**What it is**
- A standing toy robot with a rhinoceros head, sold with one die-cast car.
- The child loads a car at each shoulder and pushes the head down. Both arms fall open into ramps and the cars shoot out.

**Who it is for**
- Children from 3 years. Parents buy it from our web shop, so it must arrive whole and work straight from the parcel.

**Play**
- Takes one car per arm, up to 72 × 32 × 24 mm and 35 g, so that cars already at home also fit.
- Cars roll at least 1 m past the hands on a hard floor.
- A push of no more than 25 N starts the launch. The arms then stay open until the child folds them.
- Eyes and chest light up and a sound plays at launch: 4.5 V and 0.6 W in play, from AAA cells.

**Size and mass**
- Folded: at most 330 mm high, 270 mm wide and 180 mm deep, to suit our carton.
- Robot, cells and car together: under 950 g.

**Rough use**
- Survives a 100 N slam on the head.
- Survives drops from 850 mm onto a hard floor.
- Stays folded in the parcel, whichever way up it travels.
- Indoor use, with dusty floors and sticky hands.
- Meets EN 71-1 and EN 62115. The cells can be reached only with a tool, and no screw comes loose when they are changed.

**Making**
- 100,000 a year.
- A low-priced toy: cost matters a great deal.
- The maker moulds plastic toys and assembles them by hand with power screwdrivers. Moving side cores in a tool are allowed only where a plain tool cannot do the job.

**Design reasoning**

**What the brief asks of the structure**

Three cases size the robot: the 100 N slam, the 850 mm drop and the 180 mm folded depth. At about 0.755 kg the drop brings 0.755 × 9.81 × 0.85 = 6.3 J. The slam runs through the whole arm drive, because the arms' inertia resists it.

**Getting a long ramp into a shallow carton**

1. *The ramp folds in three places.* Open, it ends about 237 mm ahead of the robot's origin and the back lies 37 mm behind it. That is 274 mm against 180 mm allowed, so the arm must fold up at the elbow. A hinge there alone would be simplest. But the ramp is about 215 mm from elbow to tip, so folded up in one piece, leaning 9° forward, it would stand 137 + 215 × cos 9° ≈ 349 mm high, over the 330 mm limit. I therefore hinge it at wrist and knuckle too. Folded, the robot is about 159 mm deep.

2. *The open arm slopes at 45°.* The elbow is 137 mm above the table and the forearm is 133 mm long, so the wrist comes down to 43 mm. At 30° the forearm would need 94 / sin 30° = 188 mm. Folded up, it would reach about 335 mm, over the 330 mm limit.

3. *The hand flattens the run-out.* Stops leave the open palm 11° and the fingers a further 20° short of straight, so the slope goes 45°, 34°, 14°. The floors are hollow curves of 380 mm radius in the forearm and 250 mm in the hand. The running face ends about 2 mm above the table.

4. *The track is set by the widest car.* Kerbs 34 mm apart line up a 32 mm car in the bay. The arm drive, which runs along the inboard wall, leaves 34.5 mm at the elbow. The elbow and knuckle bosses leave 35.8 mm, with wedges before them to turn a car off the walls. The bay is about 74 mm long at 3 mm above its floor.

**One push, two arms**

5. *A linkage, not two catches.* A catch at each elbow would release the arms, but each would need resetting, and one could fire late. Instead the head rides on a plunger with 17 mm of stroke. The plunger turns a 22.7 mm lever through 44°. A 5 mm hexagon steel shaft carries a 26 mm crank at each end, and a 101 mm rod runs from each crank to a pin 9.9 mm from the elbow axis. That short radius turns 44° at the shaft into 119.5° at the elbow. Folding either forearm lifts the head and folds the other.

6. *The slam through the drive.*
   - Rod: at the start of the stroke the lever's arm is 21 mm and each rod's arm about the shaft is 17.5 mm, so each rod carries 100 × 21 / (2 × 17.5) = 60 N. As a 5 × 10 mm acetal channel it buckles at π² × 2,700 × 79 / 101² ≈ 206 N. Its lower pin is loaded 6.5 mm to one side of the channel's centre, which adds 60 × 6.5 × 2.8 / 79 ≈ 14 MPa of bending.
   - Crank pin: 60 N × 14.2 mm on a 7.9 mm hollow section gives about 19 MPa.
   - Lever: about 25 MPa at its narrowing arm, with 100 N on the nose.
   - Shaft: it bends more than it twists. 100 N midway between saddles 83.6 mm apart gives 2.1 N m, and the rods' 60 N, 19.6 mm outside each saddle, adds up to 1.2 N m. Taken as a 5 mm round that is about 270 MPa, against a yield of over 500 MPa for drawn C45 bar. The twist of 1.05 N m in each half adds 43 MPa of shear.

   Acetal suits the plunger, lever, cranks and rods because they slide without upkeep.

7. *A ball holds the head up.* The folded forearms lean 15.5° forward, so they want to fall. A sprung 8 mm steel ball sits under a 2.6 mm lobe on the plunger. I estimate that it holds 17 N or more at the head. The folded arms already pull with part of that, so 8 to 19 N from a hand trips it. A moulded snap arm would need fewer pieces, but its force would drift as it wears and creeps. The head spring is soft, about 7 N at the bottom by estimate, so the arms' weight keeps them open.

8. *The cars wait for the ramp.* Without a gate a car would roll as soon as the forearm moved, into an elbow that is not yet a floor. A flap in each upper arm stands up under a spur on the rod. By estimate it lets go after 12.6 mm of stroke, when the forearm has just passed level.

**Shells that survive the child and the parcel**

9. *ABS skins, 1.8 mm thick in the main.* They are tough, cheap and light. Torso, head and legs are each two halves. The torso closes round the shaft, shoulders and hips, so one set of seven screws locks them all. Legs and upper arms are fixed, since play needs no motion there.

10. *Soft where it sticks out, clear where the car shows.* The horns are hollow TPE, held by flanges between the head halves, so they bend in a fall. Lids and canopies are clear polycarbonate, which takes knocks better than clear styrene.

**Light and sound without wires in the arms**

11. *Three AAA cells in series give 4.5 V.* At 0.13 A mean that is 0.59 W. They lie in a well in the back under a door with a captive M3 screw. The board, 27 mm speaker and slide switch sit in the same half. A leaf switch beside the plunger triggers the effect.

12. *Leads stay in torso and head.* The eye leads run down a channel in the plunger, with a loop for the stroke. The board's four sockets have 2, 3, 4 and 5 ways, so each plug has only one socket of its own size.

**Making**

- ABS shells, covers and caps: injection moulded. Most need only a plain two-plate tool, with draft on every skin and screw tubes along the draw.
- Upper arms, gates, forearms, fist covers, palms, finger plates, lids and canopies: moulded with side cores, because their pivots or studs lie across the draw. The collar needs one for the panels on its front, and each horn a sliding core pin.
- Liners, canopies, fist covers and finger plates: the same piece left and right, to save tools.
- Cross shaft: sawn from drawn hexagon bar and zinc plated.
- Car body: die-cast zinc, painted, with two posts peened over an ABS base.
- Springs: coiled. Cell contacts: stamped phosphor bronze.
- Bought: cells, speaker and its foam pad, switches, LEDs, ball, pins, door insert, retaining washer and screws.

**Assembly and service**

1. Screw up the legs. Fit eyes, lamps and ears to the head halves.
2. Build each forearm with liner, canopy, rod, palm, fist cover and fingers. Join it to the upper arm, then add gate and lid.
3. Close the head round the plunger. Press lever and cranks on the shaft, and screw the rods to the cranks through the bay walls. The shoulder pads hide those holes.
4. Fit contacts, speaker, switch and board in the back.
5. Lay the front half face down. Add lens, lamp, leaf switch, ball, head, arms and legs, plug in the leads, and close the back.
6. Fit cells and door, and try a launch.

The owner opens only the battery door. The torso screws give access for repair.

**Check against the brief**

- Folded size: met, 300 mm high, 242 mm wide over the elbow covers, about 159 mm deep. The limits are 330, 270 and 180 mm.
- Mass under 950 g: about 755 g by estimate; to be weighed.
- Car size: met on paper, 1 mm a side at the kerbs, 2 mm in length and 7 mm in height under the lid's rim; other makers' cars, up to 35 g, to be tried.
- 1 m roll: to be tested. A 188 mm fall gives √(2 × 9.81 × 0.188) = 1.9 m/s before losses.
- Push of 25 N, and arms staying open: to be tested. Both depend on friction, so the tests must be repeated with dust and sticky dirt in pivots and track.
- Arriving whole and staying folded in the parcel: to be tested. Face down, the arms pull hardest on the ball; that pull has still to be worked out against its 17 N.
- 100 N slam: rod, crank pin and lever have margin, at 25 MPa or less against a yield of about 60 MPa for acetal, and so has the shaft. The shaft's saddles, its seats in lever and cranks, the rod's lower pin, the plunger and the stops are not calculated; to be tested.
- 850 mm drop and both standards: to be tested.
- 4.5 V: met, with three cells of 1.5 V. 0.6 W: not shown, as the 0.59 W rests on an assumed mean current; to be measured on the first boards.
- Cells behind a tool, with a captive screw: met.
- Cost: not costed, so it stays open. The 64 screws serve strength and repair but take assembly time: at 100,000 a year they are 6.4 million to drive. Snaps must be priced against them before release.

Weak spots: the finger lip clears the table by only 0.3 mm, so tolerances may let it touch. The fingers can then hinge up, but the tolerances from elbow to lip must be added up first, and the knuckle stops changed to lift the fingers more if it can touch. The gate's catch is estimated at 1.2 mm at its least, against 0.7 mm of play and scatter, so it needs checking on early mouldings.

design.py (build123d, millimetres) builds the pieces and their assembly, and ends with product, the parts list, where each made piece names the folder of its shop programs. Its other words: bodies: what moves as one, the first standing still; joins: how the copies of a body hold; joints: a tree, each at 0 in the pose drawn; holds_by: the pair that keeps a setting, or hand, or load; loose: taken away before the rest moves; stops: copies that meet at the end of a range; loops: pins that close a linkage; followers: pushed along until they touch; springs: their two ends; cables: drawn only; order: each copy with the way it comes from, and how far; show: about six seconds of the product at work; along: threaded on before the wire is fixed; beside: lies by the product; bends: pressed aside as the other moves; limbs: a latch, tab or flap that bends as part of its piece; yearly: how many are made in a year; spec: the ratings, loads, sizes and flows of such a product. Part 1 of 4:

FILE: design.py
"""Rhino robot whose arms fall open into two car ramps when its head is pressed, with its die-cast car."""

import functools
import math
from bisect import bisect
from itertools import accumulate

from build123d import *


def rect(a0, a1, b0, b1, radius=0):
    return [(a0, b0, radius), (a1, b0, radius), (a1, b1, radius), (a0, b1, radius)]


# Mouldings
WALL = 1.8
DRAFT = 1.0  # skins
RIB_DRAFT = 0.6  # ribs, bosses and bores
RIB = 1.3  # at the tip
RELIEF = 0.6  # height of panels, depth of grooves
BLEND, CREASE = 1.2, 4  # the radius of the armour's edges; the least angle between two of its facets
PLAY = 0.3  # on the diameter of a moulded journal
SIDE, FRONT, TOP = Plane.YZ, Plane.XZ, Plane.XY

# Thread-forming screws and their bosses: shank, length, head, head height
SHELL_SCREW = (2.6, 8, 4.9, 2.1)
COVER_SCREW = (2.3, 6, 4.4, 1.9)
TRIGGER_SCREW = (2.3, 8, 4.4, 1.9)
PIVOT_SCREW = (2.3, 6, 6.5, 1.9)  # washer head
PILOT, CLEAR, POST_D = 2.05, 2.9, 5.2
SMALL_GRIP = 1.4  # what a 2.3 x 6 screw clamps; it leaves two diameters of thread
SMALL_PILOT, SMALL_CLEAR, SMALL_POST_D = 1.8, 2.6, 4.6
WELL_D, WELL_BORE, WELL_FLOOR, WELL_NEST = 8.2, 5.5, 2.0, 1.0  # the tube that takes a screw's head and centres the post
PIN_D, PIN_TIGHT, PIN_FREE = 2.0, 1.98, 2.3  # knurled hinge pins and their holes

# Leg: x from its own middle plane, which is the seam; y and z as the robot stands
LEG_X = 39
THIGH_HALF = 25
TOE = [(0, -75, 0), (22.6, -73, 0), (28.3, -63, 0), (28.3, -40, 0), (0, -74, 12.6), (21.6, -72.1, 12.6), (27.6, -61.5, 12.6), (27.6, -40, 12.6),
    (0, -63, 17.6), (22.5, -61, 17.6), (22.5, -40, 17.6)]
FOOT = [(30.3, -56, 0), (30.3, 5, 0), (30, -55, 12), (30, 5, 21), (30, -36, 19), (0, -59, 12), (0, -54, 20.5), (23, -53, 20.5), (0, -38, 25.5),
    (23, -37, 25.5), (24.5, 5, 26.5)]
HEEL = [(31, 11, 0), (30.5, 29, 0), (24, 35, 0), (30.5, 11, 15), (30, 29, 15), (23, 34, 17), (25, 11, 24), (20, 30, 24)]
SOLE = [(24, -60, 0), (24, 28, 0), (23, -58, 12), (23, 28, 20)]  # joins toe, foot and heel
SHIN = [(12, -36, 24, 23, 5), (24, -37, 27, 24.5, 5), (36, -37.5, 30, 26.5, 4.8), (48, -38.5, 27, 26.5, 4.6), (60, -41, 16, 24, 4.4), (74, -44.5, 0, 19.6, 4),
    (88, -43, -27, 12, 3.6)]
KNEE = [(0, -56, 99), (16, -52, 98), (0, -46, 110), (17, -43, 110), (19, -36, 116), (19, -19, 116), (19.5, -19, 86), (19.5, -44, 86), (16, -29, 74),
    (15, -43, 75.5)]
KNEE_CAP = [(0, -61.6, 94.8), (8.5, -60.6, 93.5), (15.5, -57.7, 89.3), (14.2, -47.6, 75), (0, -48.2, 75), (0, -54.5, 102), (11, -52.5, 100.5), (17.8, -45, 84),
    (17.8, -42, 96), (12, -38, 80)]
KNEE_DOT = (8.5, 86.8)
KNEE_AT, KNEE_DRUM = (-35, 93.5), [(0, 24), (22, 23), (28.4, 18.5), (29.2, 17)]
KNEE_RINGS = [(13.5, 10), (7, 3.5)]
ANKLE_AT, ANKLE_DRUM = (20, 25.5), [(0, 30), (24.5, 28.5), (31.5, 18), (32.3, 16)]
ANKLE_DISH = 11
THIGH = [(-46.5, 109.5), (-47.5, 150, 35), (23, 150, 26), (23, 113), (-14, 113), (-16, 105.5), (-34, 106)]
THIGH_CROWN = [(0, 0), (9, 0.5), (18, 1.9), (THIGH_HALF, 4.2)]
THIGH_SKIRT = [(18, -44, 109.2), (26, -38, 107.3), (26, -16.5, 105), (25.4, -16.5, 119), (25.2, -36, 119), (12, -40, 126)]
HIP_RELIEF = {True: [(9, 150), (THIGH_HALF + 1, 143)], False: [(17, 150), (THIGH_HALF + 1, 122)]}  # the inner half slopes away under the belt, the outer one tapers
HIP_Z, HIP_SPIGOT, HIP_PITCH, HIP_REACH, HIP_FLANGE = 133, (24, 14), (16, 6), 27.1, (31, 19, 3.4)
LEG_SCREWS = [((-61.5, 9), 13), (ANKLE_AT, 18), ((-24, 130), 11)]  # place, and how deep in the outer half the post ends
LEG_DOWELS = [(-49, 91), (-10, 56)]
SEAM_GROOVE = 1.2
SEAM_GROOVES = [rect(-80, -59.5, 0.8, 20), rect(-52, -12, 110.5, 155), [(-62, 87), (-55, 89), (-47, 77.5), (-53, 74)]]
THIGH_PLATE = [(0, 110), (15, 110.5), (10, 121), (0, 121.5)]
SHIN_PLATE = [(0, 23), (20, 23), (12, 39.5), (0, 40)]
INSTEP_PLATES = [rect(0, 6, -54, -50), rect(0, 6, -40, -35)]
CALF_PLATE = [(-27, 70), (-10, 73), (2, 58), (-3, 46.5), (-17, 50)]
CALF_RIM = 2.2
SHIN_PANEL = [(-37.3, 50), (-39.6, 61), (-37.5, 67), (-32, 65), (-28, 50), (-33, 44)]
SHIN_SLASHES = [((-18, 40), (-11, 37)), ((-18, 34), (-11, 31))]
SHIN_EDGE, SHIN_MARK, INSTEP_PIP = [(-30.5, 27), (-24.5, 45), (-26.5, 60)], [(2.7, 48.3), (0, 45.3)], (0, -38.2)
FOOT_NOTCH, FOOT_NOTCH_X = [(-41, 30), (-20, 8), (-2, 7.5), (-2, 30)], 26
ANKLE_MARK, ANKLE_MARKS = [(13.3, -1.7), (13.3, 1.7), (10.3, 0)], (105, 225, 345)
FOOT_DOTS = [(-48.5, 8.8), (-50.5, 4.4), (-44, 4.4)]
FOOT_MARK = [(-51, 17.5), (-40, 22.5), (-44, 17.5)]

# Torso: the halves meet at SEAM_Y; the back repeats the front's outline at a smaller depth
SEAM_Y = 4
BACK_DEPTH = 0.52
FACING = {"front": Plane((0, SEAM_Y, 0), x_dir=(1, 0, 0), z_dir=(0, -1, 0)), "back": Plane((0, SEAM_Y, 0), x_dir=(-1, 0, 0), z_dir=(0, 1, 0))}
CHEST_HALF = 55.5
CHEST = [(177, 50, 49, 2.3), (186, 61, 54.5, 2.1), (195, 69, 54, 2), (204, 72, 50.5, 2.1), (213, 74, 46.5, 2.3), (222, 74, 40.5, 2.4)]  # z, half width, depth, fullness
CHEST_TRIM = [(20, 180.3), (46, 183.5), (CHEST_HALF, 189.5), (CHEST_HALF, 215.9)]
YOKE = [(CHEST_HALF, -26, 217), (CHEST_HALF, -21, 205), (CHEST_HALF, -3, 233), (CHEST_HALF, SEAM_Y, 235.5), (41, -5, 240), (41, SEAM_Y, 241), (36, -34, 220),
    (36, -32, 205)]
COLLAR_WALL = [(34.6, -37.5, 231.5), (34.6, -3, 249.5), (34.6, SEAM_Y, 249.5), (36.3, -37, 206), (36.3, SEAM_Y, 206)]
COLLAR_BUTTRESS = [(36.3, -38.3, 226), (36.3, -5, 243.5), (36.3, SEAM_Y, 244), (38, -37.6, 207), (41.5, -6, 238), (41.5, SEAM_Y, 207)]
WAIST = [(142, 38.5, 38.5, 2.9), (153, 38.5, 38.5, 2.9), (163, 38, 38, 2.8), (173, 43, 41.5, 2.6), (183, 49.5, 47, 2.3), (193, 52, 48, 2.3)]
BELT = [(142, 41, 40, 3), (150, 42, 41, 3), (158, 41.7, 41, 3), (166, 39.5, 39.5, 3)]
BELT_TRIM = [(12, 145.5), (60, 160), (60, 162.5)]
WAIST_TRIM = [(12, 148), (60, 163), (60, 190)]
HIP_BLOCK = [(44.5, -9, 157), (44.5, -9, 166), (39, -16, 155), (38, -16, 169.5), (41, SEAM_Y, 155), (41, SEAM_Y, 171)]
ABDOMEN = [(0, -49, 186), (14.5, -45.5, 186), (20.5, -37.5, 186), (15, -36.5, 158), (0, -44.6, 153.5), (8, -42.6, 153), (12.8, -41.4, 160)]
CODPIECE = [(0, -43.3, 159), (9, -41.7, 159), (16.5, -35.5, 159), (13.7, -34.5, 137), (0, -39.6, 131), (7, -38.6, 131), (9.5, -25, 121), (0, -27, 121)]
CODPIECE_LINE, GROOVE = [(0, 132.4), (5.6, 132.4), (7.9, 139.9), (14.5, 143.6)], 1.3
PELVIS_HALF = 14
PELVIS = [(PELVIS_HALF, -31, 158), (PELVIS_HALF, -31, 133), (9.5, -24, 121.5), (PELVIS_HALF, -20, 122.5), (PELVIS_HALF, SEAM_Y, 120)]
BACK_Y = 35
BACKPACK = [(24, BACK_Y, 150.3), (38, BACK_Y, 156), (38, BACK_Y, 216), (29, BACK_Y, 238), (38, BACK_Y - 9, 234)]
RUMP = [(PELVIS_HALF, 23.5, 124), (PELVIS_HALF, 23.5, 157), (9, 22, 121.2), (PELVIS_HALF, 17, 121.8)]
SHOULDER_BLADES = [(CHEST_HALF, 20.5, 196), (CHEST_HALF, 20.5, 231), (CHEST_HALF, 8, 235), (36, 27, 196), (36, 27, 231)]
NECK_HALF, NECK_SILL, NECK_REAR, NECK_REAR_TOP = 31.5, 216, 14, 238.3
LENS = [(9.5, 213), (14.3, 196), (16.2, 190.3), (11, 191.5)]
LENS_RIM, LENS_MARK = 1.6, [(5, 202), (0, 195.5)]
LENS_LUG, LENS_LUG_FACE = rect(-2, 2, 211.4, 215), 42.5
LENS_SCREW, LENS_EAR = (20, 197), 5.4
CHEST_LAMP_Z, LAMP_SEAT = 199, 3.1  # for a 3 mm LED, held by a dab of hot melt
CHEST_VENTS = [(19.5, 193.3), (24.7, 194), (30.3, 194.3), (37.5, 196), (42.5, 197.3)]  # x and z of each bar's top
VENT_SIZE = (2.8, 7.5)
CHEST_TEE = [(26.5, 217), (30, 217), (36.9, 211), (43, 213.8), (46.3, 212.2), (39.5, 204.3), (30.5, 200.8), (29.8, 206.8), (33.8, 209.1)]
CHEST_TEE_RIM = [(24.3, 215.5), (27.6, 212), (30.9, 208.7), (28.2, 207.4), (29.1, 198.7), (40.4, 203), (48.5, 212.4), (43.2, 215.5)]
CHEST_CREASE, BUTTRESS_LINE = [(16.3, 196.2), (28.5, 197.3)], rect(32.5, 42, 226.3, 227.8)
CHEST_CLIP = (51.5, 189.5, 208.5, 5)  # x, from z, to z, width
CHEST_GROOVE = rect(-1.2, 1.2, 181.5, 190)
SHOULDER_PANELS = [rect(42.5, 46.6, 223, 231), rect(48.2, 52.5, 222, 230)]
DIMPLES, DIMPLE_D, DIMPLE_PIP = [(10, 174.5), (-10, 174.5), (0, 160.5)], 5, 2.4
WAIST_BANDS = [((17, 164.8), (33, 166.5)), ((18, 169), (35, 171.5))]
BELT_GROOVE = ((17.5, 150.3), (27.5, 153.6))
TORSO_SCREWS = [((38.4, 223), 17), ((36.5, 205), 28), ((32, 163), 15), ((0, 128.8), 27)]  # place, and how deep in the front half the post ends
SHOULDER_ZS, SHOULDER_BOSS = (200, 227), 6

# Neck plunger and crank shaft
STROKE = 17
PLUNGER_Y, PLUNGER_WEB, STEM_HALF, STEM_DEEP = -17, 2.4, 7, 5
PLUNGER = [(STEM_HALF, 264), (STEM_HALF, 238), (12, 238), (12, 218), (20.8, 208), (20.8, 195), (17.5, 189), (17.5, 171), (7.6, 171), (7.6, 188),
    (4.4, 188), (4.4, 150.5)]
GUIDE_X, GUIDE_Z, GUIDE_D = 12.4, 178, 4.7
GUIDE_GUSSET, ANVIL = (-10, 3.5), (12.7, 14.5, 146)  # a post's upright rib, from its axis; the ribs on the pelvis that stop the plunger: x, x and foot
SPRING_SEAT, SPRING_FOOT, SPRING_D, SPRING_WIRE, SPRING_FREE = 188, 158, 13, 0.8, 38
OVERTRAVEL = 1.2  # the slots let the head rise so much further, so that the elbows reach their own stops whatever the play in the linkage
DETENT_AT, DETENT_BALL, DETENT_SEAT, DETENT_SPRING = (-21.5, 187), 8, -35.5, (7, 0.8)  # x and z; diameter; y of the spring's seat; its diameter and wire
DETENT_LOBE, DETENT_LIFT, DETENT_WING = (2.6, 30, 4), 1, rect(-25, -17, 180, 208, 2)  # height, flank and width; how far up the flank the ball rests
DETENT_Y = PLUNGER_Y - PLUNGER_WEB / 2 - DETENT_LIFT - DETENT_BALL / 2
LEAD_GRIP, PLUG_WAY = (1.8, 221, 226), (5.2, 6.2)  # the ribs that pinch the eye leads: half gap, from z, to z; the notch that passes their plug
SHAFT_Z, SHAFT_FLATS, SHAFT_HALF = 191, 5, 45
HUB_D, HUB_LONG, SADDLE_X, CRANK_X, CRANK_WEB, CRANK_EYE = 10, 11.2, 41.8, 43, 4.2, 14
CRANK_R, CRANK_ANGLE, CRANK_PIN, CRANK_SHOULDER = 26, 86, 8, 15.2  # the angle from +y, head up
LEVER_R, LEVER_NOSE, LEVER_WEB, LEVER_GRIP = 22.7, 6, 5, 16  # the last: the length that is pressed on the shaft
LEVER_TUBE, DOG = 9.2, (2.4, 2.5)  # the tube spaces the cranks, and a dog of this width and length at each end lets them go on in one phase only
LEVER_SWING = 2 * math.degrees(math.asin(STROKE / 2 / LEVER_R))
LEVER_ANGLE = 180 - LEVER_SWING / 2
CRANK_AT = (SEAM_Y + CRANK_R * math.cos(math.radians(CRANK_ANGLE)), SHAFT_Z + CRANK_R * math.sin(math.radians(CRANK_ANGLE)))
NOSE_AT = (SEAM_Y + LEVER_R * math.cos(math.radians(LEVER_ANGLE)), SHAFT_Z + STROKE / 2)

# Electrics in the back
CELL_D, CELL_LENGTH, CELL_PITCH = 10.3, 44.3, 11.6  # IEC LR03 (AAA), 10.5 x 44.5 at most
WELL_Z, WELL_HALF, WELL_HIGH, WELL_Y = 174, 24.4, 17.5, 22.2  # the cell well: middle, half length, half height, floor
CELL_Y = WELL_Y + CELL_D / 2
DOOR_Y, DOOR_SCREW_Z, DOOR_TAB = BACK_Y - 1.6, 195.5, (11, 7, 1.6)  # tabs: x, width, length
DOOR = [(WELL_HALF, WELL_Z - WELL_HIGH + 0.2), (26, 159), (26, 192.7, 1), (6, 192.7), (4.5, 199.3, 2)]
STRIP, CONTACT_HIGH, CONTACT_HALF, CONTACT_BAR, CONTACT_TAIL = 0.3, 10.8, 2.2, 2.5, (1.6, 4.1)  # the bar joins a link's two tongues; a tail's width and length
CELL_GUARD, CELL_RIDGE = (0.6, 8), (17, 1.5, 3)  # the ribs beside a contact, which keep a cell's flat end off it: reach and height; the ridges between the cells
CONTACT_BEND = 2 * STRIP  # inside radius
CELL_SPRING = (4, 0.4, 2 * (WELL_HALF - STRIP) - CELL_LENGTH)  # diameter, wire, fitted length
RETAINER = (5.5, 0.6)  # the washer that keeps the door's screw captive
SPEAKER_Z, SPEAKER_D, SPEAKER_HIGH, CLAMP_X = 219, 27, 5.5, 18.7
SPEAKER_Y = BACK_Y - WALL - 1
SPEAKER_PAD, PAD_SQUEEZE = (11, 1.5), 0.5
GUIDE_PLATE, GUIDE_LEGS = (31, 195, 235.4), (197, 212)  # the mechanism cover: half width, bottom and top; its legs
BOARD_SIZE, BOARD_CORNER, BOARD_Z, BOARD_Y, BOARD_HOLE_X = (46, 26, 1.2), 1, 170, 14.5, 19
BOARD_PLUGS = {"CELLS": (-16.5, 9.2), "SPEAKER": (10, 9.2), "EYES": (-15, -7.6), "FRONT": (6, -7.6)}
PLUG_PITCH, PLUG_HIGH, WIRE_D = 2, 6, 0.9
SWITCH_AT, SWITCH_PITCH, SWITCH_TRAVEL = (-26, 210), 15, 2
SWITCH_Y = BACK_Y - WALL - 6.3
TRIGGER_AT, TRIGGER_DEEP, TRIGGER_HALF, TRIGGER_TOP = (23.5, 159), 2.4, 4, 183

# Head: x from its seam; y and z as the robot stands, head up
HEAD_FLOOR, STEM_GROOVE = 257, 3
SNOUT_TOP, FOREHEAD = ((-41, 268.5), 19), ((-24.6, 282.5), 36)  # the middle of each horn's seat, and its slope
CROWN_TOP = ((-3, 295), 18)
SKULL = [(19.8, -14, HEAD_FLOOR), (19.8, 10, HEAD_FLOOR), (14, 16.5, HEAD_FLOOR), (19.8, -14, 280), (19.8, 9, 280), (17.7, -12, 290), (17, 8, 293),
    (13, 15, 292), (14, 17, 275)]
SNOUT = [(0, -53.3, 253), (0, -53, 262), (8.3, -52, 262), (10.1, -52.3, 253), (0, -46.8, 240.8), (5.5, -46.2, 241), (11.8, -43, 245), (13.3, -44, 258),
    (14.3, -33, 250), (14.8, -22, 257.5), (13, -19, 268)]
SNOUT_EDGE = [(7.5, -9.6), (10.3, -3), (10.8, 11)]  # x, and distance up the slope
BROW_EDGE = [(12.6, -8), (15, 11), (10, 15)]
MASK = [(11, -28.5, 261), (20, -16, 261), (20, -16, 283), (11, -28.5, 277.5), (19, -5, 261), (19, -5, 283)]
EYE_FACE = ((11, -28.5), (20, -16))
BROW = [(0, -32, 274.8), (14.6, -31, 274.6), (20.6, -19, 284.6), (20.2, -12.5, 288), (20, -17.5, 280), (16, -5, 273), (15, -5, 287)]
TEMPLE = [(21.7, -16.5, HEAD_FLOOR + 0.2), (21.7, -16.5, 276), (21.3, -12, 281.5), (21.7, -9, HEAD_FLOOR + 0.2), (21.3, -9, 281.5)]
CHEEK = [(12, -46.5, 263), (17.3, -40, 266), (20.7, -26, 267), (20.7, -26, HEAD_FLOOR + 0.1), (17.3, -38.5, HEAD_FLOOR + 0.1), (12, -45, HEAD_FLOOR + 0.1),
    (19, -4, 267), (19, -4, HEAD_FLOOR + 0.1)]
CROWN = [(8.7, -15.3, 292.7), (8.7, -15.3, 289.5), (15.5, -14, 293.1), (17.8, -13.5, 289.5), (17.5, 7, 300), (21.3, 8, 296), (19.5, 6, 292), (15.5, 13, 299.7),
    (15.5, 14, 294), (13, -11, 280), (13, 9, 283)]
STRIP_PLAN = [(5, -13.4), (5.3, -10), (13.2, 11)]  # the crown strip: x, and distance up the slope
DISC_AT, DISC = (4, 267), [(0, 19.6), (22.5, 19), (26.5, 14.5), (26.5, 10.6), (29, 10)]
NOSTRILS, CHEEK_LINE = [((-43.3, 262.3), (-39, 263)), ((-43, 259.3), (-38.6, 260))], ((-33, 265.5), (-32, 258.6))
EYEBROW, EYEBROW_HIGH = [(9, -6.5), (12.6, -6.5), (14.7, 10), (11.9, 10)], 1.3  # x, and distance up the forehead
EYE, EYE_LAMP, EYE_BACK = [(-26, 268.8), (-25, 272.6), (-20, 277.6), (-18.4, 273), (-21.4, 268.6)], (-22, 272.5), 7.8
EYE_FLANGE, EYE_LAMP_DEEP = 1.2, 5.3  # the flange's thickness and reach
EAR = [(20.6, 280.6), (31.5, 281.2), (35, 284), (34.8, 295.6), (33, 296.2), (20.6, 290.2)]  # x and z round its back
EAR_FACE, EAR_SWEEP = [(20.6, -9.2, 281.2), (31.2, -3.6, 281.8), (34.6, 0.8, 284.4), (34.4, 0.8, 295.2), (32.8, -1.6, 295.3), (20.6, -9.2, 289.8)], 30
EAR_DISH = [(24.5, 283.5), (29.3, 284), (30.5, 292), (28, 290.7), (27.6, 286.6), (24.5, 286)]
EAR_TAB, EAR_ROOT = (-8.9, -4.4, 280.8, 290), 14.6  # y and z of the root, which is glued 6 deep in the skull; its end
HEAD_SCREWS = [((6, 283.5), 4), (DISC_AT, 12), ((-43, 252.5), 1)]
HORN = [(0, 0, 8.6, 8.6), (7, -1.7, 7.9, 7.7), (14, -2.8, 6.4, 6.1), (21, -3, 4.6, 4.3), (26.5, -2.5, 2.9, 2.7), (29.6, -2, 1.3, 1.3)]  # height, offset, half length, half width
HORN_MARK = [(-7.2, 16.6), (-3.4, 16.6), (-5.2, 12.7)]
HORN_LINES, SMALL_HORN_LINES = (17.6, (-4.9, 12), (-0.3, 2)), (7, (-1.2, 6), (-2.4, 1.5))  # the height of a ring groove, and the ends of a groove down each flank
SMALL_HORN = [(0, 0, 5.2, 5.4), (3.5, -0.2, 4.6, 4.6), (7, -0.4, 3.5, 3.4), (9.8, -0.6, 2.4, 2.3), (11.2, -0.7, 1.1, 1)]
# Half width and half length of the neck that the halves close round, and the reach and thickness of the flange all round it
HORN_FOOT, SMALL_HORN_FOOT, STRIP_FOOT = (4.5, 4.5, 2.5), (3, 3, 2.4), (2, 5, 1.5)

# Jaw and collar, which ride on the plunger under the head
THROAT_TOP = 240
JAW = [(6, -39, THROAT_TOP), (13, -26, THROAT_TOP), (15, 4, THROAT_TOP), (10, 10, THROAT_TOP), (9, -41.5, 244), (17, -22, 247), (19, -14, 248), (18.5, 7, 248),
    (12.5, 13.3, 250)]
COLLAR_HALF, COLLAR_FRONT, COLLAR_HEM, COLLAR_DECK = 31, -35.6, 212.5, 225
PARAPET = [(7.6, COLLAR_DECK - 1), (11.2, 233), (30.2, 233.6), (30.5, COLLAR_DECK - 1)]
COLLAR_SQUARE = [(18.5, 217), (27.1, 217), (26.8, 226.3), (31.5, 226.3), (31.5, 227.8), (26.3, 227.8), (26.3, 229.1), (16.2, 229.1)]
THROAT = [(13, -31.5, 225), (21, -27, 225), (22, 9, 225), (11, -29.5, THROAT_TOP), (17.5, -25.5, THROAT_TOP), (18.5, 8, THROAT_TOP)]
THROAT_MARK, COLLAR_FIELD = [(3, 233.5), (0, 228.5)], [(9, 222.6), (12.6, 230.3), (14.4, 230.3), (16.8, 215.5)]  # the sunk field leaves the parapet a rim
COLLAR_KEY = (9.8, 216)  # x and lower edge of the two slotted ribs that key it to the plunger's web

# Arms. Each piece has x across its track, + outboard; y along the track; z up from its floor
ARM_X = 84
ELBOW, TRACK_SLOPE = (-69, 137), 45  # the upper arm's origin, and its rise toward the back
FOREARM_LEAN, FOREARM, PALM = 15.5, 133, 40  # folded, forward of upright; elbow to wrist; wrist to knuckle
WRIST_FOLD, KNUCKLE_FOLD = 96, 84
WRIST_LIFT, KNUCKLE_LIFT = 11, 20  # the open palm and finger plate stay lifted by so much, and ease the car onto the floor
LID_SWING, FIST_SWING, WRIST_SWING, KNUCKLE_SWING = 135, 26, WRIST_FOLD - WRIST_LIFT, KNUCKLE_FOLD - KNUCKLE_LIFT
ELBOW_SWING = 90 + TRACK_SLOPE - FOREARM_LEAN  # the open arm is straight

# Upper arm with its bay: y runs up the track from the elbow
FLOOR, TRACK_HALF, TRACK_HEM = -11.5, 24, -16
TRACK_SIDE = [(-4, FLOOR - WALL), (19, FLOOR - WALL), (22, TRACK_HEM), (75, TRACK_HEM), (74.7, 0), (66, 14.5), (46, 14.5), (35, 1), (6.8, 1), (6, 6.5, 5.2),
    (-6.4, 6.5, 6.2), (-6.7, -7)]
BAY_HALF, LID_AT, RIM_SLOPE = 28.4, (136, 19.5), -6.6
BAY_SIDE = [(71, 27), (61, 4), (72, TRACK_HEM), (123, -16.5), (137, 19.4)]
ELBOW_BOSS, ELBOW_LEAD_IN = (5.5, 17.9), 0.8  # width and inner face; the top of the wedges before it
ELBOW_REST = (21, 4, 27.6)  # y, diameter and reach of the studs that the folded forearm lies on
KERBS, KERB_SPAN, KERB_TOP = (-15.5, 18.5), (72, 125), -4.5  # the faces of the two ribs that line a car up in the bay
BAY_DIMPLE, BAY_LINE = ((3, 83), 5), 69
BAY_STUDS = [(76, 19), (75, -11)]
PISTON = [(21, 7), (27, 7), (27.5, 8.6), (33, 8.6), (33.5, 7), (41, 7), (41.5, 8.6), (45, 8.6), (48, 11), (65, 11)]  # along the track, diameter
PISTON_Z = -7
CHEVRONS, CHEVRON_SIZE, CHEVRON_PITCH = [3, 53], (16, 13, 1), 3.5  # y of each point; half width, length, line; from a chevron to the one inside it
PAD = [(81, 24.6), (118.5, 20.2), (117.5, 6), (116, 4.5), (114.5, -13), (78, -9.5), (78.2, 6), (79.8, 7.5)]
PAD_HIGH, PAD_BOSS, PAD_BAND, PAD_SCREWS = 7.5, 3.8, [(76, 8), (120, 3), (120, -2), (76, 3)], [(88, 14), (109, -5.5)]
LID_LONG, LID_RAIL, LID_HIGH, LID_TOP_HALF, LID_LUG = 58.5, 65.5, 11, 17.5, 20.5
LID_BLOCK = [(15.5, -16, LID_HIGH), (15.5, 0, LID_HIGH), (15, -12, 21), (15, -4, 21.5)]
LID_STEP, LID_TAB = rect(-6.5, 6.5, -46, -42.5), [(25, -43.5), (35, -42.5, 1), (35, -30.5, 1), (25, -29)]
LID_TAB_Z, LID_GRIP = (1.2, 3), [(24, 2), (35, 2), (35, 3.5), (31, 6.3, 4), (23, 5)]
LID_STOP = (138.9, 11.25, 6)  # y and z of its tip, half width
LID_PIP = (-54, 5, 2)  # y, diameter, height
LID_HOOK, HOOK_X, HOOK_BARB = (-54, 3, 10), (25.2, 26.4), (0.6, 30)  # y, width and length; its faces; the barb's height and flank

# Rod and gate
ELBOW_CRANK = (9.9, 35)  # radius, and angle from the upper arm's track when folded
ROD_X, ROD_EYE, ROD_JOURNAL = (-19, -16.6), (-25.6, 12), 4.8  # the faces of the rod's web; its upper eye's inboard face and diameter
ROD_HIGH, ROD_BELLY, ROD_RIB = 10, 1.5, (3, -21.6)
ROD_SEAT = -19.6  # where the crank's screw holds the upper eye
ROD_KNEES = (28, 22)  # where the rod bends: from the elbow, and from its upper eye
# The spur's toe lies over the gate's nose while the arm is folded, and its sole holds the gate up until the forearm points downhill
ROD_SPUR = [(63.5, ROD_BELLY), (61.4, -9), (61.4, -17.8, 1), (57.7, -15.7, 9), (54.5, -12.4, 1.6), (50, -12.4, 1), (50, ROD_BELLY)]
SPUR_HOLE = ((57, -4), 4)
GATE_AT, GATE_LONG, GATE_RAISED, GATE_LUG = (48, -15.5), 27, 76, 4.8
GATE_TILT = 1.5  # the lowered gate stays lifted by so much, so that the cars step down from its tip onto the floor
GATE_SWING = GATE_RAISED - GATE_TILT
GATE_NOSE = (6, 3.2)  # the follower under the rod's spur: radius and width
GATE_LEDGE = (14, 3)  # half width, and reach under the gate
GATE_TOP = FLOOR - GATE_AT[1] - 0.3
GATE_SEAT = GATE_AT[1] + GATE_TOP - WALL + (GATE_LONG + 0.5 - GATE_LEDGE[1]) * math.tan(math.radians(GATE_TILT))  # the top of the ledge

# Forearm: y runs from the elbow to the wrist
DRUM_D, CHEEK_X, FOREARM_HALF, FOREARM_TOP = 34, (24.4, 28), 29.5, 24
FOREARM_HULL = [(17, 7, -17.3), (FOREARM_HALF, 6.5, -12), (21, 37, -19.8), (FOREARM_HALF, 37, -13.5), (20, 76, -21.5), (FOREARM_HALF, 76, -14.5),
    (21.3, 97.7, -21.7), (FOREARM_HALF, 98, -15.5)]
CUFF = [(28.9, 90, -15.6), (28.9, 98, -15.6), (28.9, 118.7, -13.6), (28.9, 119, 0)]
FOREARM_SIDE = [(0, -30), (0, 9), (15, 20), (58, 20), (70, 9), (111.8, 9), (112, 14.5), (118.7, 14.5), (119.4, -30)]
RIBS, RIB_PITCH, RIB_FROM = 5, 7, (37, 14.5)
FOREARM_SLOTS, FOREARM_MARK = [77, 89], [(3, 17), (0, 23)]
CUFF_DOTS, SIDE_MARK = [(104, 5.5), (110, 5.5), (109, 0)], [(50, -2), (58, -2), (53, -6)]
EAR_X, EAR_D, EAR_BOSS = (21.3, 23.6), 19, 18.9
WRIST_STOP = (129.5, 135.85, -12.6, -11.15)  # y and z of the web between the ears, which stops the open palm
WRIST_LEAD_IN = 119  # where the wedges before the wrist's bosses start
CAP_HIGH, CAP_DISH, CAP_JOURNAL = 7.7, 19, 10.4
CHEEK_FLOOR, CHEEK_HUB = 26.3, 12.7  # the cored cheek's face, and its hub
COVER, COVER_SCREW_AT, COVER_BOSS, COVER_HIGH = [(10, 16), (36, 15), (43, 6), (41, -1), (12, -11)], (27, 5), 3, (7.5, 6.4)
CANOPY = [(27.2, 24, 1), (27.2, 109, 1), (26.9, 26, 21), (26.9, 106, 21), (23.5, 37, 27), (23, 104, 27.5), (11, 48, 38), (11, 98, 38)]
CANOPY_STUDS, STUD_D, STUD_REACH, CANOPY_RIBS, CANOPY_BARS = [(96, 4.5), (37, 6)], 5, 28.5, [68, 73, 90, 95], [62, 72]
CANOPY_LAND = (27.65, 44, 88, 8.5)  # x, from y, to y and top of the faces that are glued to the forearm's walls
LINER_TOP = [(7, -12.3), (92, -14, 380), (FOREARM, -9)]
LINER_PLAN = [(20.8, 7), (20.8, 45, 80), (25.3, 90, 60), (21, 112, 20), (20.8, WRIST_LEAD_IN), (EAR_BOSS - 0.4, FOREARM - 3), (EAR_BOSS - 0.4, FOREARM)]
LINER_WALL = [(16, -20), (16, -9), (22, -3), (96, -2.5), (111, -3), (112, -20)]
LINER_THICK, LINER_PEGS, LINER_CHEVRONS = 1.6, [(0, 52), (0, 82)], [84, 105, 128]
LINER_MARK = [(0, -5), (4.5, -9)]  # the triangle in each chevron

# Fist cover, palm and fingers
FIST_AT, FIST_LUG, FIST_HALF, FIST_BARREL_HALF = (95, -17), 4.8, 21, 23.6
FIST_BARREL, FIST_LIP, FIST_TILT = (13.9, 15.8), (143.2, 12), 35  # the tilt at which it leaves its mould
FIST_BADGE = [(9.5, 103), (14, 113), (9, 124.5)]
FIST_MARK = [(2.9, 106), (0, 112)], [(3.9, 114.8), (4.2, 114.8), (5.4, 109.2), (7.8, 106), (7.6, 105.7), (4, 108.5)]
FIST_WINDOW, FIST_GROOVES = (11, 16.5, 100.5), (-10.5, 0, 10.5)
FIST_HEEL = rect(90, 92.5, -19.5, -18.2)  # the ledge behind the pin that the spring presses on
WRIST_D, PALM_X, WRIST_JOURNAL, WRIST_DISH = 24.6, (24, 26.6), 8, 12.5
PALM_FLOOR, PALM_WALL_X, KNUCKLE_D, KNUCKLE_BOSS = ((1, -9.8), (44.6, -6.6)), (20, 22.6), 15, 17.9
PALM_RIBS, PALM_BAR, PALM_FADE = (-14, -7, 0, 7, 14), 5, 10  # a plain bar ends the ribs, which rise and sink over PALM_FADE
HAND_CURVE, HAND_THICK, HAND_RIB = 250, 1.6, 1  # the hollow radius of the palm's and the fingers' floor, its wall, the height of its ribs
THUMB = [(24.5, 13.2), (33, 13.2), (35.5, 16), (35.5, 25.6), (33, 28.4), (24.5, 28.4)]
FINGER_LONG, FINGER_X, FINGER_BOSS = 44, (23, 24.8), (17, 28)
FINGER_FLOOR = ((2, -8.3), (FINGER_LONG, -8.3))
FINGER_SIDE = [(FINGER_LONG, -7), (34, -3), (31, 6), (26, 10.5), (6, 10.5), (FINGER_FLOOR[0][0], 6)]
FINGER_RIBS, FINGER_FADE, BUSH_D, BUSH_LONG = (-11.5, 0, 11.5), 16, (6.4, 9.5), 2.4
SPRING_COIL, SPRING_COILS, SPRING_GAUGE, SPRING_PITCH = 1.4, 8.5, 0.35, 0.4
SPRING_LEGS = ((6.5, 173), (4.6, 176))  # length and direction of the leg under the liner and of the one on the cover's heel

# Car: its nose points to -y
CAR_AT, CAR_TURN, CAR_RUN = (-95, -141.5), 2, 150
WHEEL_D, WHEEL_WIDE, WHEEL_X, AXLE_YS, AXLE_D = 11, 3.6, 11.6, (-21.5, 20.5), 1.5
SILL, CAR_WALL, BASE_LOW = 4.8, 1.2, 2
BASE_RAMP = (27, 3.7)  # the underside rises from here to this height at each end, and clears a slope of 17 degrees
AXLE_SADDLE, AXLE_BRIDGE = 6, (11.1, 2.2, 7.5)  # half width of the saddle under an axle; reach, half length and top of the bridges over it
CAR_PLAN = [(13.3, -34, 5), (15.4, -22), (14.8, 0), (15.6, 20), (13.8, 34, 5)]
CAR_BODY = [(-35, 15, 1.8, 3.5), (-28, 15.7, 6.8, 5), (-21, 16, 9.3, 6.5), (-14, 15.6, 9.3, 6), (-7, 15, 9.2, 5.5), (0, 15, 9.4, 5.5), (7, 15.2, 10.2, 5.5),
    (14, 15.7, 11.6, 5.5), (21, 16, 11.8, 5.5), (28, 15.7, 10.4, 4.5), (35, 14.8, 7.4, 3.5)]  # y, half width, height, fullness
CABIN = [(-13, 11, 7.4, 3), (-7, 12.8, 11.6, 4), (-1, 13.4, 15.4, 4.4), (5, 13.6, 16.4, 4.4), (11, 13.4, 16, 4.2), (17, 12.8, 14.8, 3.8), (23, 12, 13, 3.4),
    (29, 11, 9.6, 3)]
WINDSCREEN, REAR_WINDOW = [(10.6, -8.9, 1), (9, -1.8, 1)], [(5, 10), (4.2, 23.5)]
SIDE_WINDOW = [(11.9, -5.2), (10.2, 0), (10.2, 6), (14.5, 8), (14.5, -5.2)]
HEADLAMP = [(8, -29.5), (11.5, -29), (12, -24), (9, -24.5)]
CAR_POSTS, CAR_POST_D, CAR_POST_HEAD = (-15.5, 27), 3, (4.4, 0.7)
GLAZING_PLAN = [(10.9, -10), (13, -6), (13, 12), (10.7, 13.5), (10.4, 24.2)]
SPOKES = 5

# Bought parts
HINGE_PIN, GATE_PIN = 60, 50


def tan(degrees):
    return math.tan(math.radians(degrees))


def polar(radius, angle, about=(0, 0)):
    return about[0] + radius * math.cos(math.radians(angle)), about[1] + radius * math.sin(math.radians(angle))


def turned(points, angle, to=(0, 0)):
    """Plane points turned about their origin, which is then moved."""
    return [(*polar(math.hypot(*p[:2]), math.degrees(math.atan2(p[1], p[0])) + angle, to), *p[2:]) for p in points]


def flipped(points):
    return [(-p[0], *p[1:]) for p in reversed(points)]


def both(half):
    """A symmetric outline or set of corners from its right half."""
    return [*half, *flipped([p for p in half if p[0]])]


def slot(a, b, width):
    """An outline with nearly half-round ends about the line from a to b."""
    half = width / 2
    return turned(rect(-half, math.dist(a, b) + half, -half, half, 0.95 * half), math.degrees(math.atan2(b[1] - a[1], b[0] - a[0])), a)


def polygon(radius, sides, angle=0, about=(0, 0)):
    return [polar(radius, angle + 360 * k / sides, about) for k in range(sides)]


def outline(points, inset=0.0):
    """A closed wire through corners (a, b) or (a, b, radius), moved inward by inset."""
    flat = [Vector(p[0], p[1]) for p in points]
    sense = math.copysign(1, sum(a.cross(b).Z for a, b in zip(flat, flat[1:] + flat[:1])))
    corners = []
    for k, p in enumerate(flat):
        come, go = (p - flat[k - 1]).normalized(), (flat[(k + 1) % len(flat)] - p).normalized()
        bend = math.atan2(come.cross(go).Z, come.dot(go))
        p += Vector(0, 0, sense).cross(come + go) * (inset / (1 + come.dot(go)))
        if len(points[k]) > 2 and points[k][2]:
            radius = max(points[k][2] - inset * sense * math.copysign(1, bend), 0.2)
            leg = radius * math.tan(abs(bend) / 2)
            corners.append([p - come * leg, p + (go - come).normalized() * (radius / math.cos(bend / 2) - radius), p + go * leg])
        else:
            corners.append([p])
    edges = []
    for corner, following in zip(corners, corners[1:] + corners[:1]):
        edges += [Edge.make_three_point_arc(*corner)] if len(corner) > 1 else []
        edges.append(Edge.make_line(corner[-1], following[0]))
    return Wire(edges)


def mound(plane, points, levels, ruled=True):
    """A loft of one outline through levels (height, inset) above a plane."""
    with BuildPart(mode=Mode.PRIVATE) as body:
        loft([plane.offset(height) * Face(outline(points, inset)) for height, inset in levels], ruled=ruled, clean=False)
    return body.solid()


def prism(plane, points, start, end, draft=0.0):
    """An outline extruded from start to end; it narrows on the way by the draft angle."""
    if draft:
        return mound(plane, points, [(start, 0), (end, abs(end - start) * tan(draft))])
    with BuildPart(mode=Mode.PRIVATE) as body:
        extrude(plane.offset(start) * Face(outline(points)), amount=end - start, dir=plane.z_dir, clean=False)
    return body.solid()


def block(x0, x1, y0, y1, z0, z1):
    return prism(TOP, rect(x0, x1, y0, y1), z0, z1)


def spindle(plane, at, steps):
    """A round body square to a plane, through steps (height, diameter)."""
    rim = [(0, 0, steps[0][0]), *((d / 2, 0, height) for height, d in steps), (0, 0, steps[-1][0])]
    with BuildPart(mode=Mode.PRIVATE) as body:
        revolve(Face(Wire.make_polygon(rim)), Axis.Z, clean=False)
    return plane * (Pos(*at[:2]) * body.solid())


def peg(plane, at, d, start, end, draft=0.0):
    """A pin, boss or hole of diameter d at start; it narrows toward end by the draft angle."""
    return spindle(plane, at, [(start, d), (end, d - 2 * abs(end - start) * tan(draft))])


def facet(plane, corners, wall=0.0, draft=DRAFT, blend=0.0):
    """A faceted lump that stands on a parting plane and reaches out to the corners, every face with draft, its edges rounded by blend. With wall: the room inside it."""
    local = [plane.to_local_coords(Vector(p)) for p in corners]
    hull = ConvexPolyhedron([(p.X, p.Y, z) for p in local for z in (0, p.Z)], align=None, mode=Mode.PRIVATE)
    box, blend, normals = hull.bounding_box(), 0 if wall else blend, []
    lump = block(box.min.X - 9, box.max.X + 9, box.min.Y - 9, box.max.Y + 9, -1 if wall > 0 or blend else 0, box.max.Z + 9)
    for face in hull.faces().sort_by(SortBy.AREA, reverse=True):
        normal, root = face.normal_at(), min((Vector(v) for v in face.vertices()), key=lambda v: v.Z)
        if normal.Z > -0.5 and all(normal.get_angle(other) > CREASE for other in normals):
            normals.append(normal)
            normal = normal if normal.Z > tan(draft) else Vector(normal.X, normal.Y, tan(draft)).normalized()
            lump = lump.split(Plane(root - normal * (wall + blend), z_dir=normal), Keep.BOTTOM)
    return plane * (lump.offset_3d([], blend).split(TOP, Keep.TOP) if blend else lump)


def arch(level, lo, hi, height, fullness):
    """A section from lo to hi that rises to height; fullness 2 is half an ellipse, 5 nearly square. Its flanks lean in."""
    middle, half, lean = (lo + hi) / 2, (hi - lo) / 2, height * tan(3 * DRAFT)
    turns = [k * math.pi / 400 for k in range(401)]
    rise = [abs(math.sin(t)) ** (2 / fullness) if 0 < k < 400 else 0 for k, t in enumerate(turns)]
    fine = [Vector(middle + (half - lean * r) * math.copysign(abs(math.cos(t)) ** (2 / fullness), math.cos(t)), level, (height + 1) * r - 1)
        for t, r in zip(turns, rise)]
    run = [0, *accumulate((b - a).length for a, b in zip(fine, fine[1:]))]
    spots = [(bisect(run, s := run[-1] * k / 14) - 1, s) for k in range(1, 14)]
    points = [fine[0], *(fine[i] + (fine[i + 1] - fine[i]) * ((s - run[i]) / (run[i + 1] - run[i])) for i, s in spots), fine[-1]]
    ways = [Vector(-lean, 0, way * height).normalized() * (run[-1] / 14) for way in (1, -1)]
    return Wire([Edge.make_spline(points, ways, parameters=list(range(15)), scale=False), Edge.make_line(fine[-1], fine[0])])


def sculpt(plane, rows, wall=0.0):
    """A smooth lump on a parting plane, lofted through rows (level, lo, hi, height, fullness). With wall: the room inside it."""
    sections = []
    for k, row in enumerate(rows):
        before, after = rows[max(k - 1, 0)], rows[min(k + 1, len(rows) - 1)]
        thick = [wall * math.hypot(1, (after[i] - before[i]) / (after[0] - before[0])) for i in (1, 2, 3)]
        sections.append(arch(row[0] + wall * ((k == 0) - (k == len(rows) - 1)), row[1] + thick[0], row[2] - thick[1], row[3] - thick[2], row[4]))
    lump = Solid.make_loft(sections)
    return plane * (lump if wall > 0 else lump.split(TOP, Keep.TOP))


def pair(shape):
    return [shape, shape.mirror(SIDE)]


def fused(shapes):
    return shapes[0] + list(shapes[1:])

def post(plane, at, tip, d=POST_D, pilot=PILOT, deep=46):
    """A screw post from its tip out to the shell; its tapered pilot has its size at the middle of the thread."""
    return peg(plane, at, d, tip, tip + 45, -RIB_DRAFT) - peg(plane, at, pilot + 0.08, tip - 1, tip + deep, RIB_DRAFT)


def well(plane, at, tip):
    """The tube that reaches across the parting and nests on the post whose tip lies so far beyond it."""
    return peg(plane, at, WELL_D, -tip - WELL_NEST, 45, -RIB_DRAFT) - peg(plane, at, POST_D + PLAY, -tip, -tip - 2 * WELL_NEST, -10)


def well_bore(plane, at, tip):
    return spindle(plane, at, [(-tip, CLEAR), (WELL_FLOOR - tip, CLEAR), (WELL_FLOOR - tip, WELL_BORE), (50, WELL_BORE + 2 * (50 + tip) * tan(RIB_DRAFT))])


@functools.cache
def leg_lumps(wall=0.0):
    """The lumps of half a leg, or the rooms inside them."""
    under = -1 if wall > 0 else 0
    crowned = lambda points, crown: mound(SIDE, points,
        [(under if x == 0 else x - wall * x / crown[-1][0], inset + 1.05 * wall) for x, inset in crown], ruled=False)
    faceted = lambda corners, blend=BLEND: facet(SIDE, corners, wall, blend=blend)
    drum = lambda at, steps: spindle(SIDE, at, [(under if x == 0 else x - wall * (0.3 if k == 1 else 1), d - 2.2 * wall)
        for k, (x, d) in enumerate(steps[:3] if wall else steps)])
    return {
        "toe": faceted(TOE), "foot": faceted(FOOT), "heel": faceted(HEEL), "sole": facet(SIDE, SOLE, wall),
        "shin": sculpt(SIDE, SHIN, wall), "ankle": drum(ANKLE_AT, ANKLE_DRUM),
        "knee": faceted(KNEE, 2.5), "cap": faceted(KNEE_CAP, 2), "drum": drum(KNEE_AT, KNEE_DRUM),
        "thigh": crowned(THIGH, THIGH_CROWN), "skirt": facet(SIDE, THIGH_SKIRT, wall),
    }


@functools.cache
def leg_skin(inner, wall=0.0):
    lumps = dict(leg_lumps(wall))
    (x0, z0), (x1, z1) = HIP_RELIEF[inner]
    lumps["thigh"] = lumps["thigh"].split(Plane((x0, 0, z0), z_dir=(z0 - z1, 0, x1 - x0)).offset(-wall), Keep.BOTTOM)
    lumps["foot"] -= mound(SIDE, FOOT_NOTCH, [(FOOT_NOTCH_X - wall, -wall), (34, -wall - 0.4)])
    if inner:
        lumps["spigot"] = mound(SIDE, hip_spigot(), [(THIGH_HALF - 5, wall - 0.1), (HIP_REACH - wall, wall)])
    return fused(list(lumps.values()))


def hip_spigot():
    return rect(SEAM_Y - HIP_SPIGOT[0] / 2, SEAM_Y + HIP_SPIGOT[0] / 2, HIP_Z - HIP_SPIGOT[1] / 2, HIP_Z + HIP_SPIGOT[1] / 2, 3)


def hip_screws():
    return [(SEAM_Y + way * HIP_PITCH[0] / 2, HIP_Z + up * HIP_PITCH[1] / 2) for way in (-1, 1) for up in (-1, 1)]


def seam_grooves():
    """Where the seam is set back to show as a groove, or as the shin's triangle."""
    sunk, edge = leg_lumps(RELIEF), SIDE.offset(SEAM_GROOVE)
    floor = lambda name: Solid.extrude(sunk[name].split(edge, Keep.TOP).faces().sort_by(Axis.X)[0], (-3, 0, 0))
    mark = prism(FRONT, [(-1, SHIN_MARK[0][1] + 0.1), *SHIN_MARK, (-1, SHIN_MARK[1][1] - 1)], -SHIN[3][1] - RELIEF, 45)
    return [mark, *(prism(SIDE, zone, -1, SEAM_GROOVE, 5) - floor(name) for zone, name in zip(SEAM_GROOVES, ("toe", "thigh", "cap")))]


@functools.cache
def leg_half(inner):
    """Half a leg on the +x side of its seam: the outer one has the posts, the inner one the screw wells and the hip spigot."""
    proud, sunk, bare = leg_lumps(-RELIEF), leg_lumps(RELIEF), leg_lumps()
    with BuildPart() as leg:
        add(leg_skin(inner))
        # armour plates
        add([proud["thigh"] & prism(FRONT, THIGH_PLATE, 36, 52), proud["shin"] & prism(FRONT, SHIN_PLATE, 25, 50)])
        add([proud["foot"] & prism(TOP, plate, 15, 30) for plate in INSTEP_PLATES])
        add(peg(TOP, INSTEP_PIP, 2.2, 25, 26.8, 10).split(SIDE, Keep.TOP))
        add(proud["shin"] & prism(SIDE, SHIN_PANEL, 6, 32, DRAFT))
        add(sculpt(SIDE, SHIN, -2 * RELIEF) & (prism(SIDE, CALF_PLATE, 10, 32, DRAFT) - mound(SIDE, CALF_PLATE, [(9, CALF_RIM + 0.4), (33, CALF_RIM)])))
        # panels, slashes and dots
        add(peg(FRONT, KNEE_DOT, 3, 50, 65) - leg_lumps(0.2)["cap"], mode=Mode.SUBTRACT)
        add([prism(SIDE, slot(a, b, 1.6), 20, 30) - sunk["shin"] for a, b in SHIN_SLASHES], mode=Mode.SUBTRACT)
        add(fused([prism(SIDE, points, 18, 30) for points in band(SHIN_EDGE, 0.9)]) - sculpt(SIDE, SHIN, 0.4), mode=Mode.SUBTRACT)
        add(prism(SIDE, FOOT_MARK, 33, 22, DRAFT) - sunk["foot"] - bare["shin"], mode=Mode.SUBTRACT)
        add([prism(SIDE, turned(ANKLE_MARK, angle, ANKLE_AT), 24, 33) - sunk["ankle"] for angle in ANKLE_MARKS], mode=Mode.SUBTRACT)
        add([peg(SIDE, at, 2, 27, 33) - sunk["foot"] for at in FOOT_DOTS], mode=Mode.SUBTRACT)
        add([peg(SIDE, KNEE_AT, outer, KNEE_DRUM[-1][0] - 0.9, 33) - peg(SIDE, KNEE_AT, inner_d, 25, 34) for outer, inner_d in KNEE_RINGS], mode=Mode.SUBTRACT)
        add(peg(SIDE, ANKLE_AT, ANKLE_DISH, 31.2, 33, -20), mode=Mode.SUBTRACT)
        add(seam_grooves(), mode=Mode.SUBTRACT)
        # hollow, with posts or wells left standing
        if inner:
            tubes = [well(SIDE, at, tip) for at, tip in LEG_SCREWS] + [peg(SIDE, at, 3, -3, 40, -RIB_DRAFT) for at in LEG_DOWELS]
            bosses = [prism(SIDE, rect(y - POST_D / 2, y + POST_D / 2, HIP_Z - HIP_SPIGOT[1] / 2, HIP_Z + HIP_SPIGOT[1] / 2, 2), THIGH_HALF - 6, 40, -RIB_DRAFT)
                for y, _ in hip_screws()[::2]]
            add(leg_skin(inner, WALL) - tubes - bosses, mode=Mode.SUBTRACT)
            add([tube.split(SIDE.offset(1), Keep.BOTTOM) for tube in tubes])
            add([well_bore(SIDE, at, tip) for at, tip in LEG_SCREWS], mode=Mode.SUBTRACT)
            add([peg(SIDE, at, PILOT, THIGH_HALF - 7, HIP_REACH + 1) for at in hip_screws()], mode=Mode.SUBTRACT)
        else:
            sockets = [peg(SIDE, at, 5.8, 0, 40, -RIB_DRAFT) - spindle(SIDE, at, [(-1, 3.9), (0.4, 3.25), (40, 2.4)]) for at in LEG_DOWELS]
            add(leg_skin(inner, WALL) - [post(SIDE, at, tip) for at, tip in LEG_SCREWS] - sockets, mode=Mode.SUBTRACT)
    return leg.part


def make_left_outer_leg():
    return leg_half(False)


def make_right_outer_leg():
    return mirror(leg_half(False), SIDE)


def make_right_inner_leg():
    return leg_half(True)


def make_left_inner_leg():
    return mirror(leg_half(True), SIDE)


def make_hip_flange():
    """Screwed to a leg's spigot, it overlaps the pelvis's window all round, and the draft of the two shells wedges it tight as they close"""
    long, high, thick = HIP_FLANGE
    with BuildPart() as flange:
        with BuildSketch():
            RectangleRounded(long, high, 3.5)
        extrude(amount=thick, taper=DRAFT)
        with BuildSketch(TOP.offset(WELL_FLOOR)), GridLocations(HIP_PITCH[0], 0, 2, 1):
            SlotCenterToCenter(HIP_PITCH[1], WELL_BORE, rotation=90)
        extrude(amount=thick, mode=Mode.SUBTRACT)
        with Locations(TOP.offset(WELL_FLOOR)), GridLocations(*HIP_PITCH, 2, 2):
            Hole(CLEAR / 2)
    return flange.part


def chest_rows(rows, side):
    return [(z, -half, half, depth * (1 if side == "front" else BACK_DEPTH), fullness) for z, half, depth, fullness in rows]


@functools.cache
def torso_lumps(side, wall=0.0):
    """The lumps of the front or the back of the torso, or the rooms inside them."""
    plane = FACING[side]
    faceted = lambda corners, blend=0: facet(plane, both([(x, y if side == "front" else SEAM_Y + (SEAM_Y - y) * BACK_DEPTH, z) for x, y, z in corners]),
        wall, blend=blend)
    trim = lambda half: facet(plane, both([(x, plane.offset(60).origin.Y, z) for x, z in half]), wall)
    lumps = {
        "chest": sculpt(plane, chest_rows(CHEST, side), wall) & trim(CHEST_TRIM), "yoke": faceted(YOKE), "collar": faceted(COLLAR_WALL),
        "buttress": faceted(COLLAR_BUTTRESS),
        "waist": sculpt(plane, chest_rows(WAIST, side), wall) & trim(WAIST_TRIM), "belt": sculpt(plane, chest_rows(BELT, side), wall) & trim(BELT_TRIM),
        "hips": faceted(HIP_BLOCK, BLEND), "pelvis": faceted(PELVIS),
    }
    if side == "front":
        seats = pair(prism(plane, rect(PELVIS_HALF - 0.1 - wall, 30, 110, 149 + wall), -1, 50, -DRAFT))  # the thighs lie flat on the pelvis
        return lumps | {"abdomen": faceted(ABDOMEN, 2), "codpiece": faceted(CODPIECE, 2) - seats}
    return lumps | {"backpack": facet(plane, both(BACKPACK), wall, blend=2), "blades": facet(plane, both(SHOULDER_BLADES), wall),
        "pelvis": facet(plane, both(RUMP + PELVIS[-1:]), wall)}


@functools.cache
def torso_skin(side, wall=0.0):
    return fused(list(torso_lumps(side, wall).values()))


def torso_screws():
    return [(at, tip) for place, tip in TORSO_SCREWS for at in both([place])]


def seam_notches(beyond=0.5):
    """The openings along the seam: for hip spigots, shoulder bosses and crank pins."""
    (rear, top), (front, low) = (polar(CRANK_R, CRANK_ANGLE + LEVER_SWING * k, (SEAM_Y, SHAFT_Z)) for k in (0, 1))
    room, (long, high) = CRANK_PIN / 2 + 0.7, HIP_SPIGOT
    window = lambda y0, y1, z0, z1, lean: [(y0, z0, 3), (SEAM_Y, z0 - lean), (y1, z0, 3), (y1, z1, 3), (SEAM_Y, z1 + lean), (y0, z1, 3)]
    cuts = [
        prism(SIDE, window(SEAM_Y - long / 2 - 0.15, SEAM_Y + long / 2 + 0.15, HIP_Z - high / 2 - 0.05, HIP_Z + high / 2 + 0.05, 0.12), PELVIS_HALF - 3.5,
            PELVIS_HALF + beyond),
        prism(SIDE, window(front - room, rear + room, low - room, top + room, 0.3), CHEST_HALF - 4, CHEST_HALF + beyond),
        *(peg(SIDE, (SEAM_Y, z), SHOULDER_BOSS + PLAY, CHEST_HALF - 4, CHEST_HALF + beyond) for z in SHOULDER_ZS),
    ]
    return [cut for one in cuts for cut in pair(one)]


def saddles(side):
    """Two ribs that carry the crank hubs."""
    return [prism(FACING[side], rect(x - RIB / 2 - 0.1, x + RIB / 2 + 0.1, 172, SHAFT_Z + 7), 0, 50, -RIB_DRAFT)
        - peg(SIDE, (SEAM_Y, SHAFT_Z), HUB_D + PLAY, -CHEST_HALF, CHEST_HALF) for x in (-SADDLE_X, SADDLE_X)]


def neck_opening():
    """The front half's opening, in which the collar rides."""
    return prism(FACING["front"], rect(-NECK_HALF, NECK_HALF, NECK_SILL + 0.3, 270), -1, 60, -RIB_DRAFT)


def neck_cuts():
    """The back half's opening: over its rear wall, and before it for the collar."""
    plane = FACING["back"]
    return prism(plane, rect(-NECK_HALF, NECK_HALF, NECK_REAR_TOP, 270), -1, 40, -RIB_DRAFT), prism(plane,
        rect(-NECK_HALF + 0.2, NECK_HALF - 0.2, NECK_SILL, NECK_REAR_TOP + 1), NECK_REAR - SEAM_Y, -1, -RIB_DRAFT)


def collar_way():
    """The collar sinks behind the chest here; a recess clears the gate mark on the lens's lug."""
    recess = prism(FACING["front"], rect(-3, 3, 210, 214.1), 30, LENS_LUG_FACE + 1.8, RIB_DRAFT)
    return prism(FACING["front"], rect(-NECK_HALF - 0.1, NECK_HALF + 0.1, 208, NECK_SILL + 2), 0, SEAM_Y - COLLAR_FRONT + 0.5) + recess


def band(line, width):
    """The strokes of a groove that follows a line."""
    return [slot(a, b, width + 0.02 * k) for k, (a, b) in enumerate(zip(line, line[1:]))]


def spring_shelf():
    """A fork under the head spring; its two ramps lift the spring's foot as the plunger is laid in"""
    plane, top, low, edge = FACING["front"], SPRING_FOOT - 0.16, SPRING_SEAT - SPRING_FREE - 1.5, PLUNGER_Y + SPRING_D / 2
    shelf = prism(plane, rect(-7.2, 7.2, top - 1.7, top), SEAM_Y - edge - 1, 50, -RIB_DRAFT)
    ramps = pair(prism(plane, rect(5.1, 5.1 + RIB, low, top - 0.2), 1, 50, -RIB_DRAFT)
        - prism(SIDE, [(SEAM_Y, low + 0.5), (SEAM_Y, top + 1), (edge - 2.6, top + 1)], 0, 9))
    return shelf - prism(TOP, [(-4.8, 0), (-4.65, PLUNGER_Y - 4.65, 4), (4.65, PLUNGER_Y - 4.65, 4), (4.8, 0)], top - 4, top + 2) + ramps


def detent_tube():
    """It guides the detent's ball and seats its spring"""
    plane, mouth, seat = FACING["front"], SEAM_Y - PLUNGER_Y + PLUNGER_WEB / 2 + DETENT_LOBE[0] + 0.3, SEAM_Y - DETENT_SEAT
    bore = spindle(plane, DETENT_AT, [(mouth - 1, DETENT_BALL + 0.35), (seat, DETENT_BALL + 0.05), (seat, 5.2), (60, 4.7)])
    return peg(plane, DETENT_AT, DETENT_BALL + 3, mouth, 60, -RIB_DRAFT) - bore


def trigger_seat():
    """The trigger switch's post, between two ribs that keep it from turning"""
    plane, (x, z), face, half = FACING["front"], TRIGGER_AT, SEAM_Y - PLUNGER_Y, TRIGGER_HALF + 0.07
    ribs = [prism(plane, rect(x - 2.2, x + 3.6, z + way * half, z + way * (half + RIB)), face - TRIGGER_DEEP / 2, 50, -RIB_DRAFT) for way in (-1, 1)]
    return [post(plane, TRIGGER_AT, face + TRIGGER_DEEP / 2, SMALL_POST_D, SMALL_PILOT, 10), *ribs]
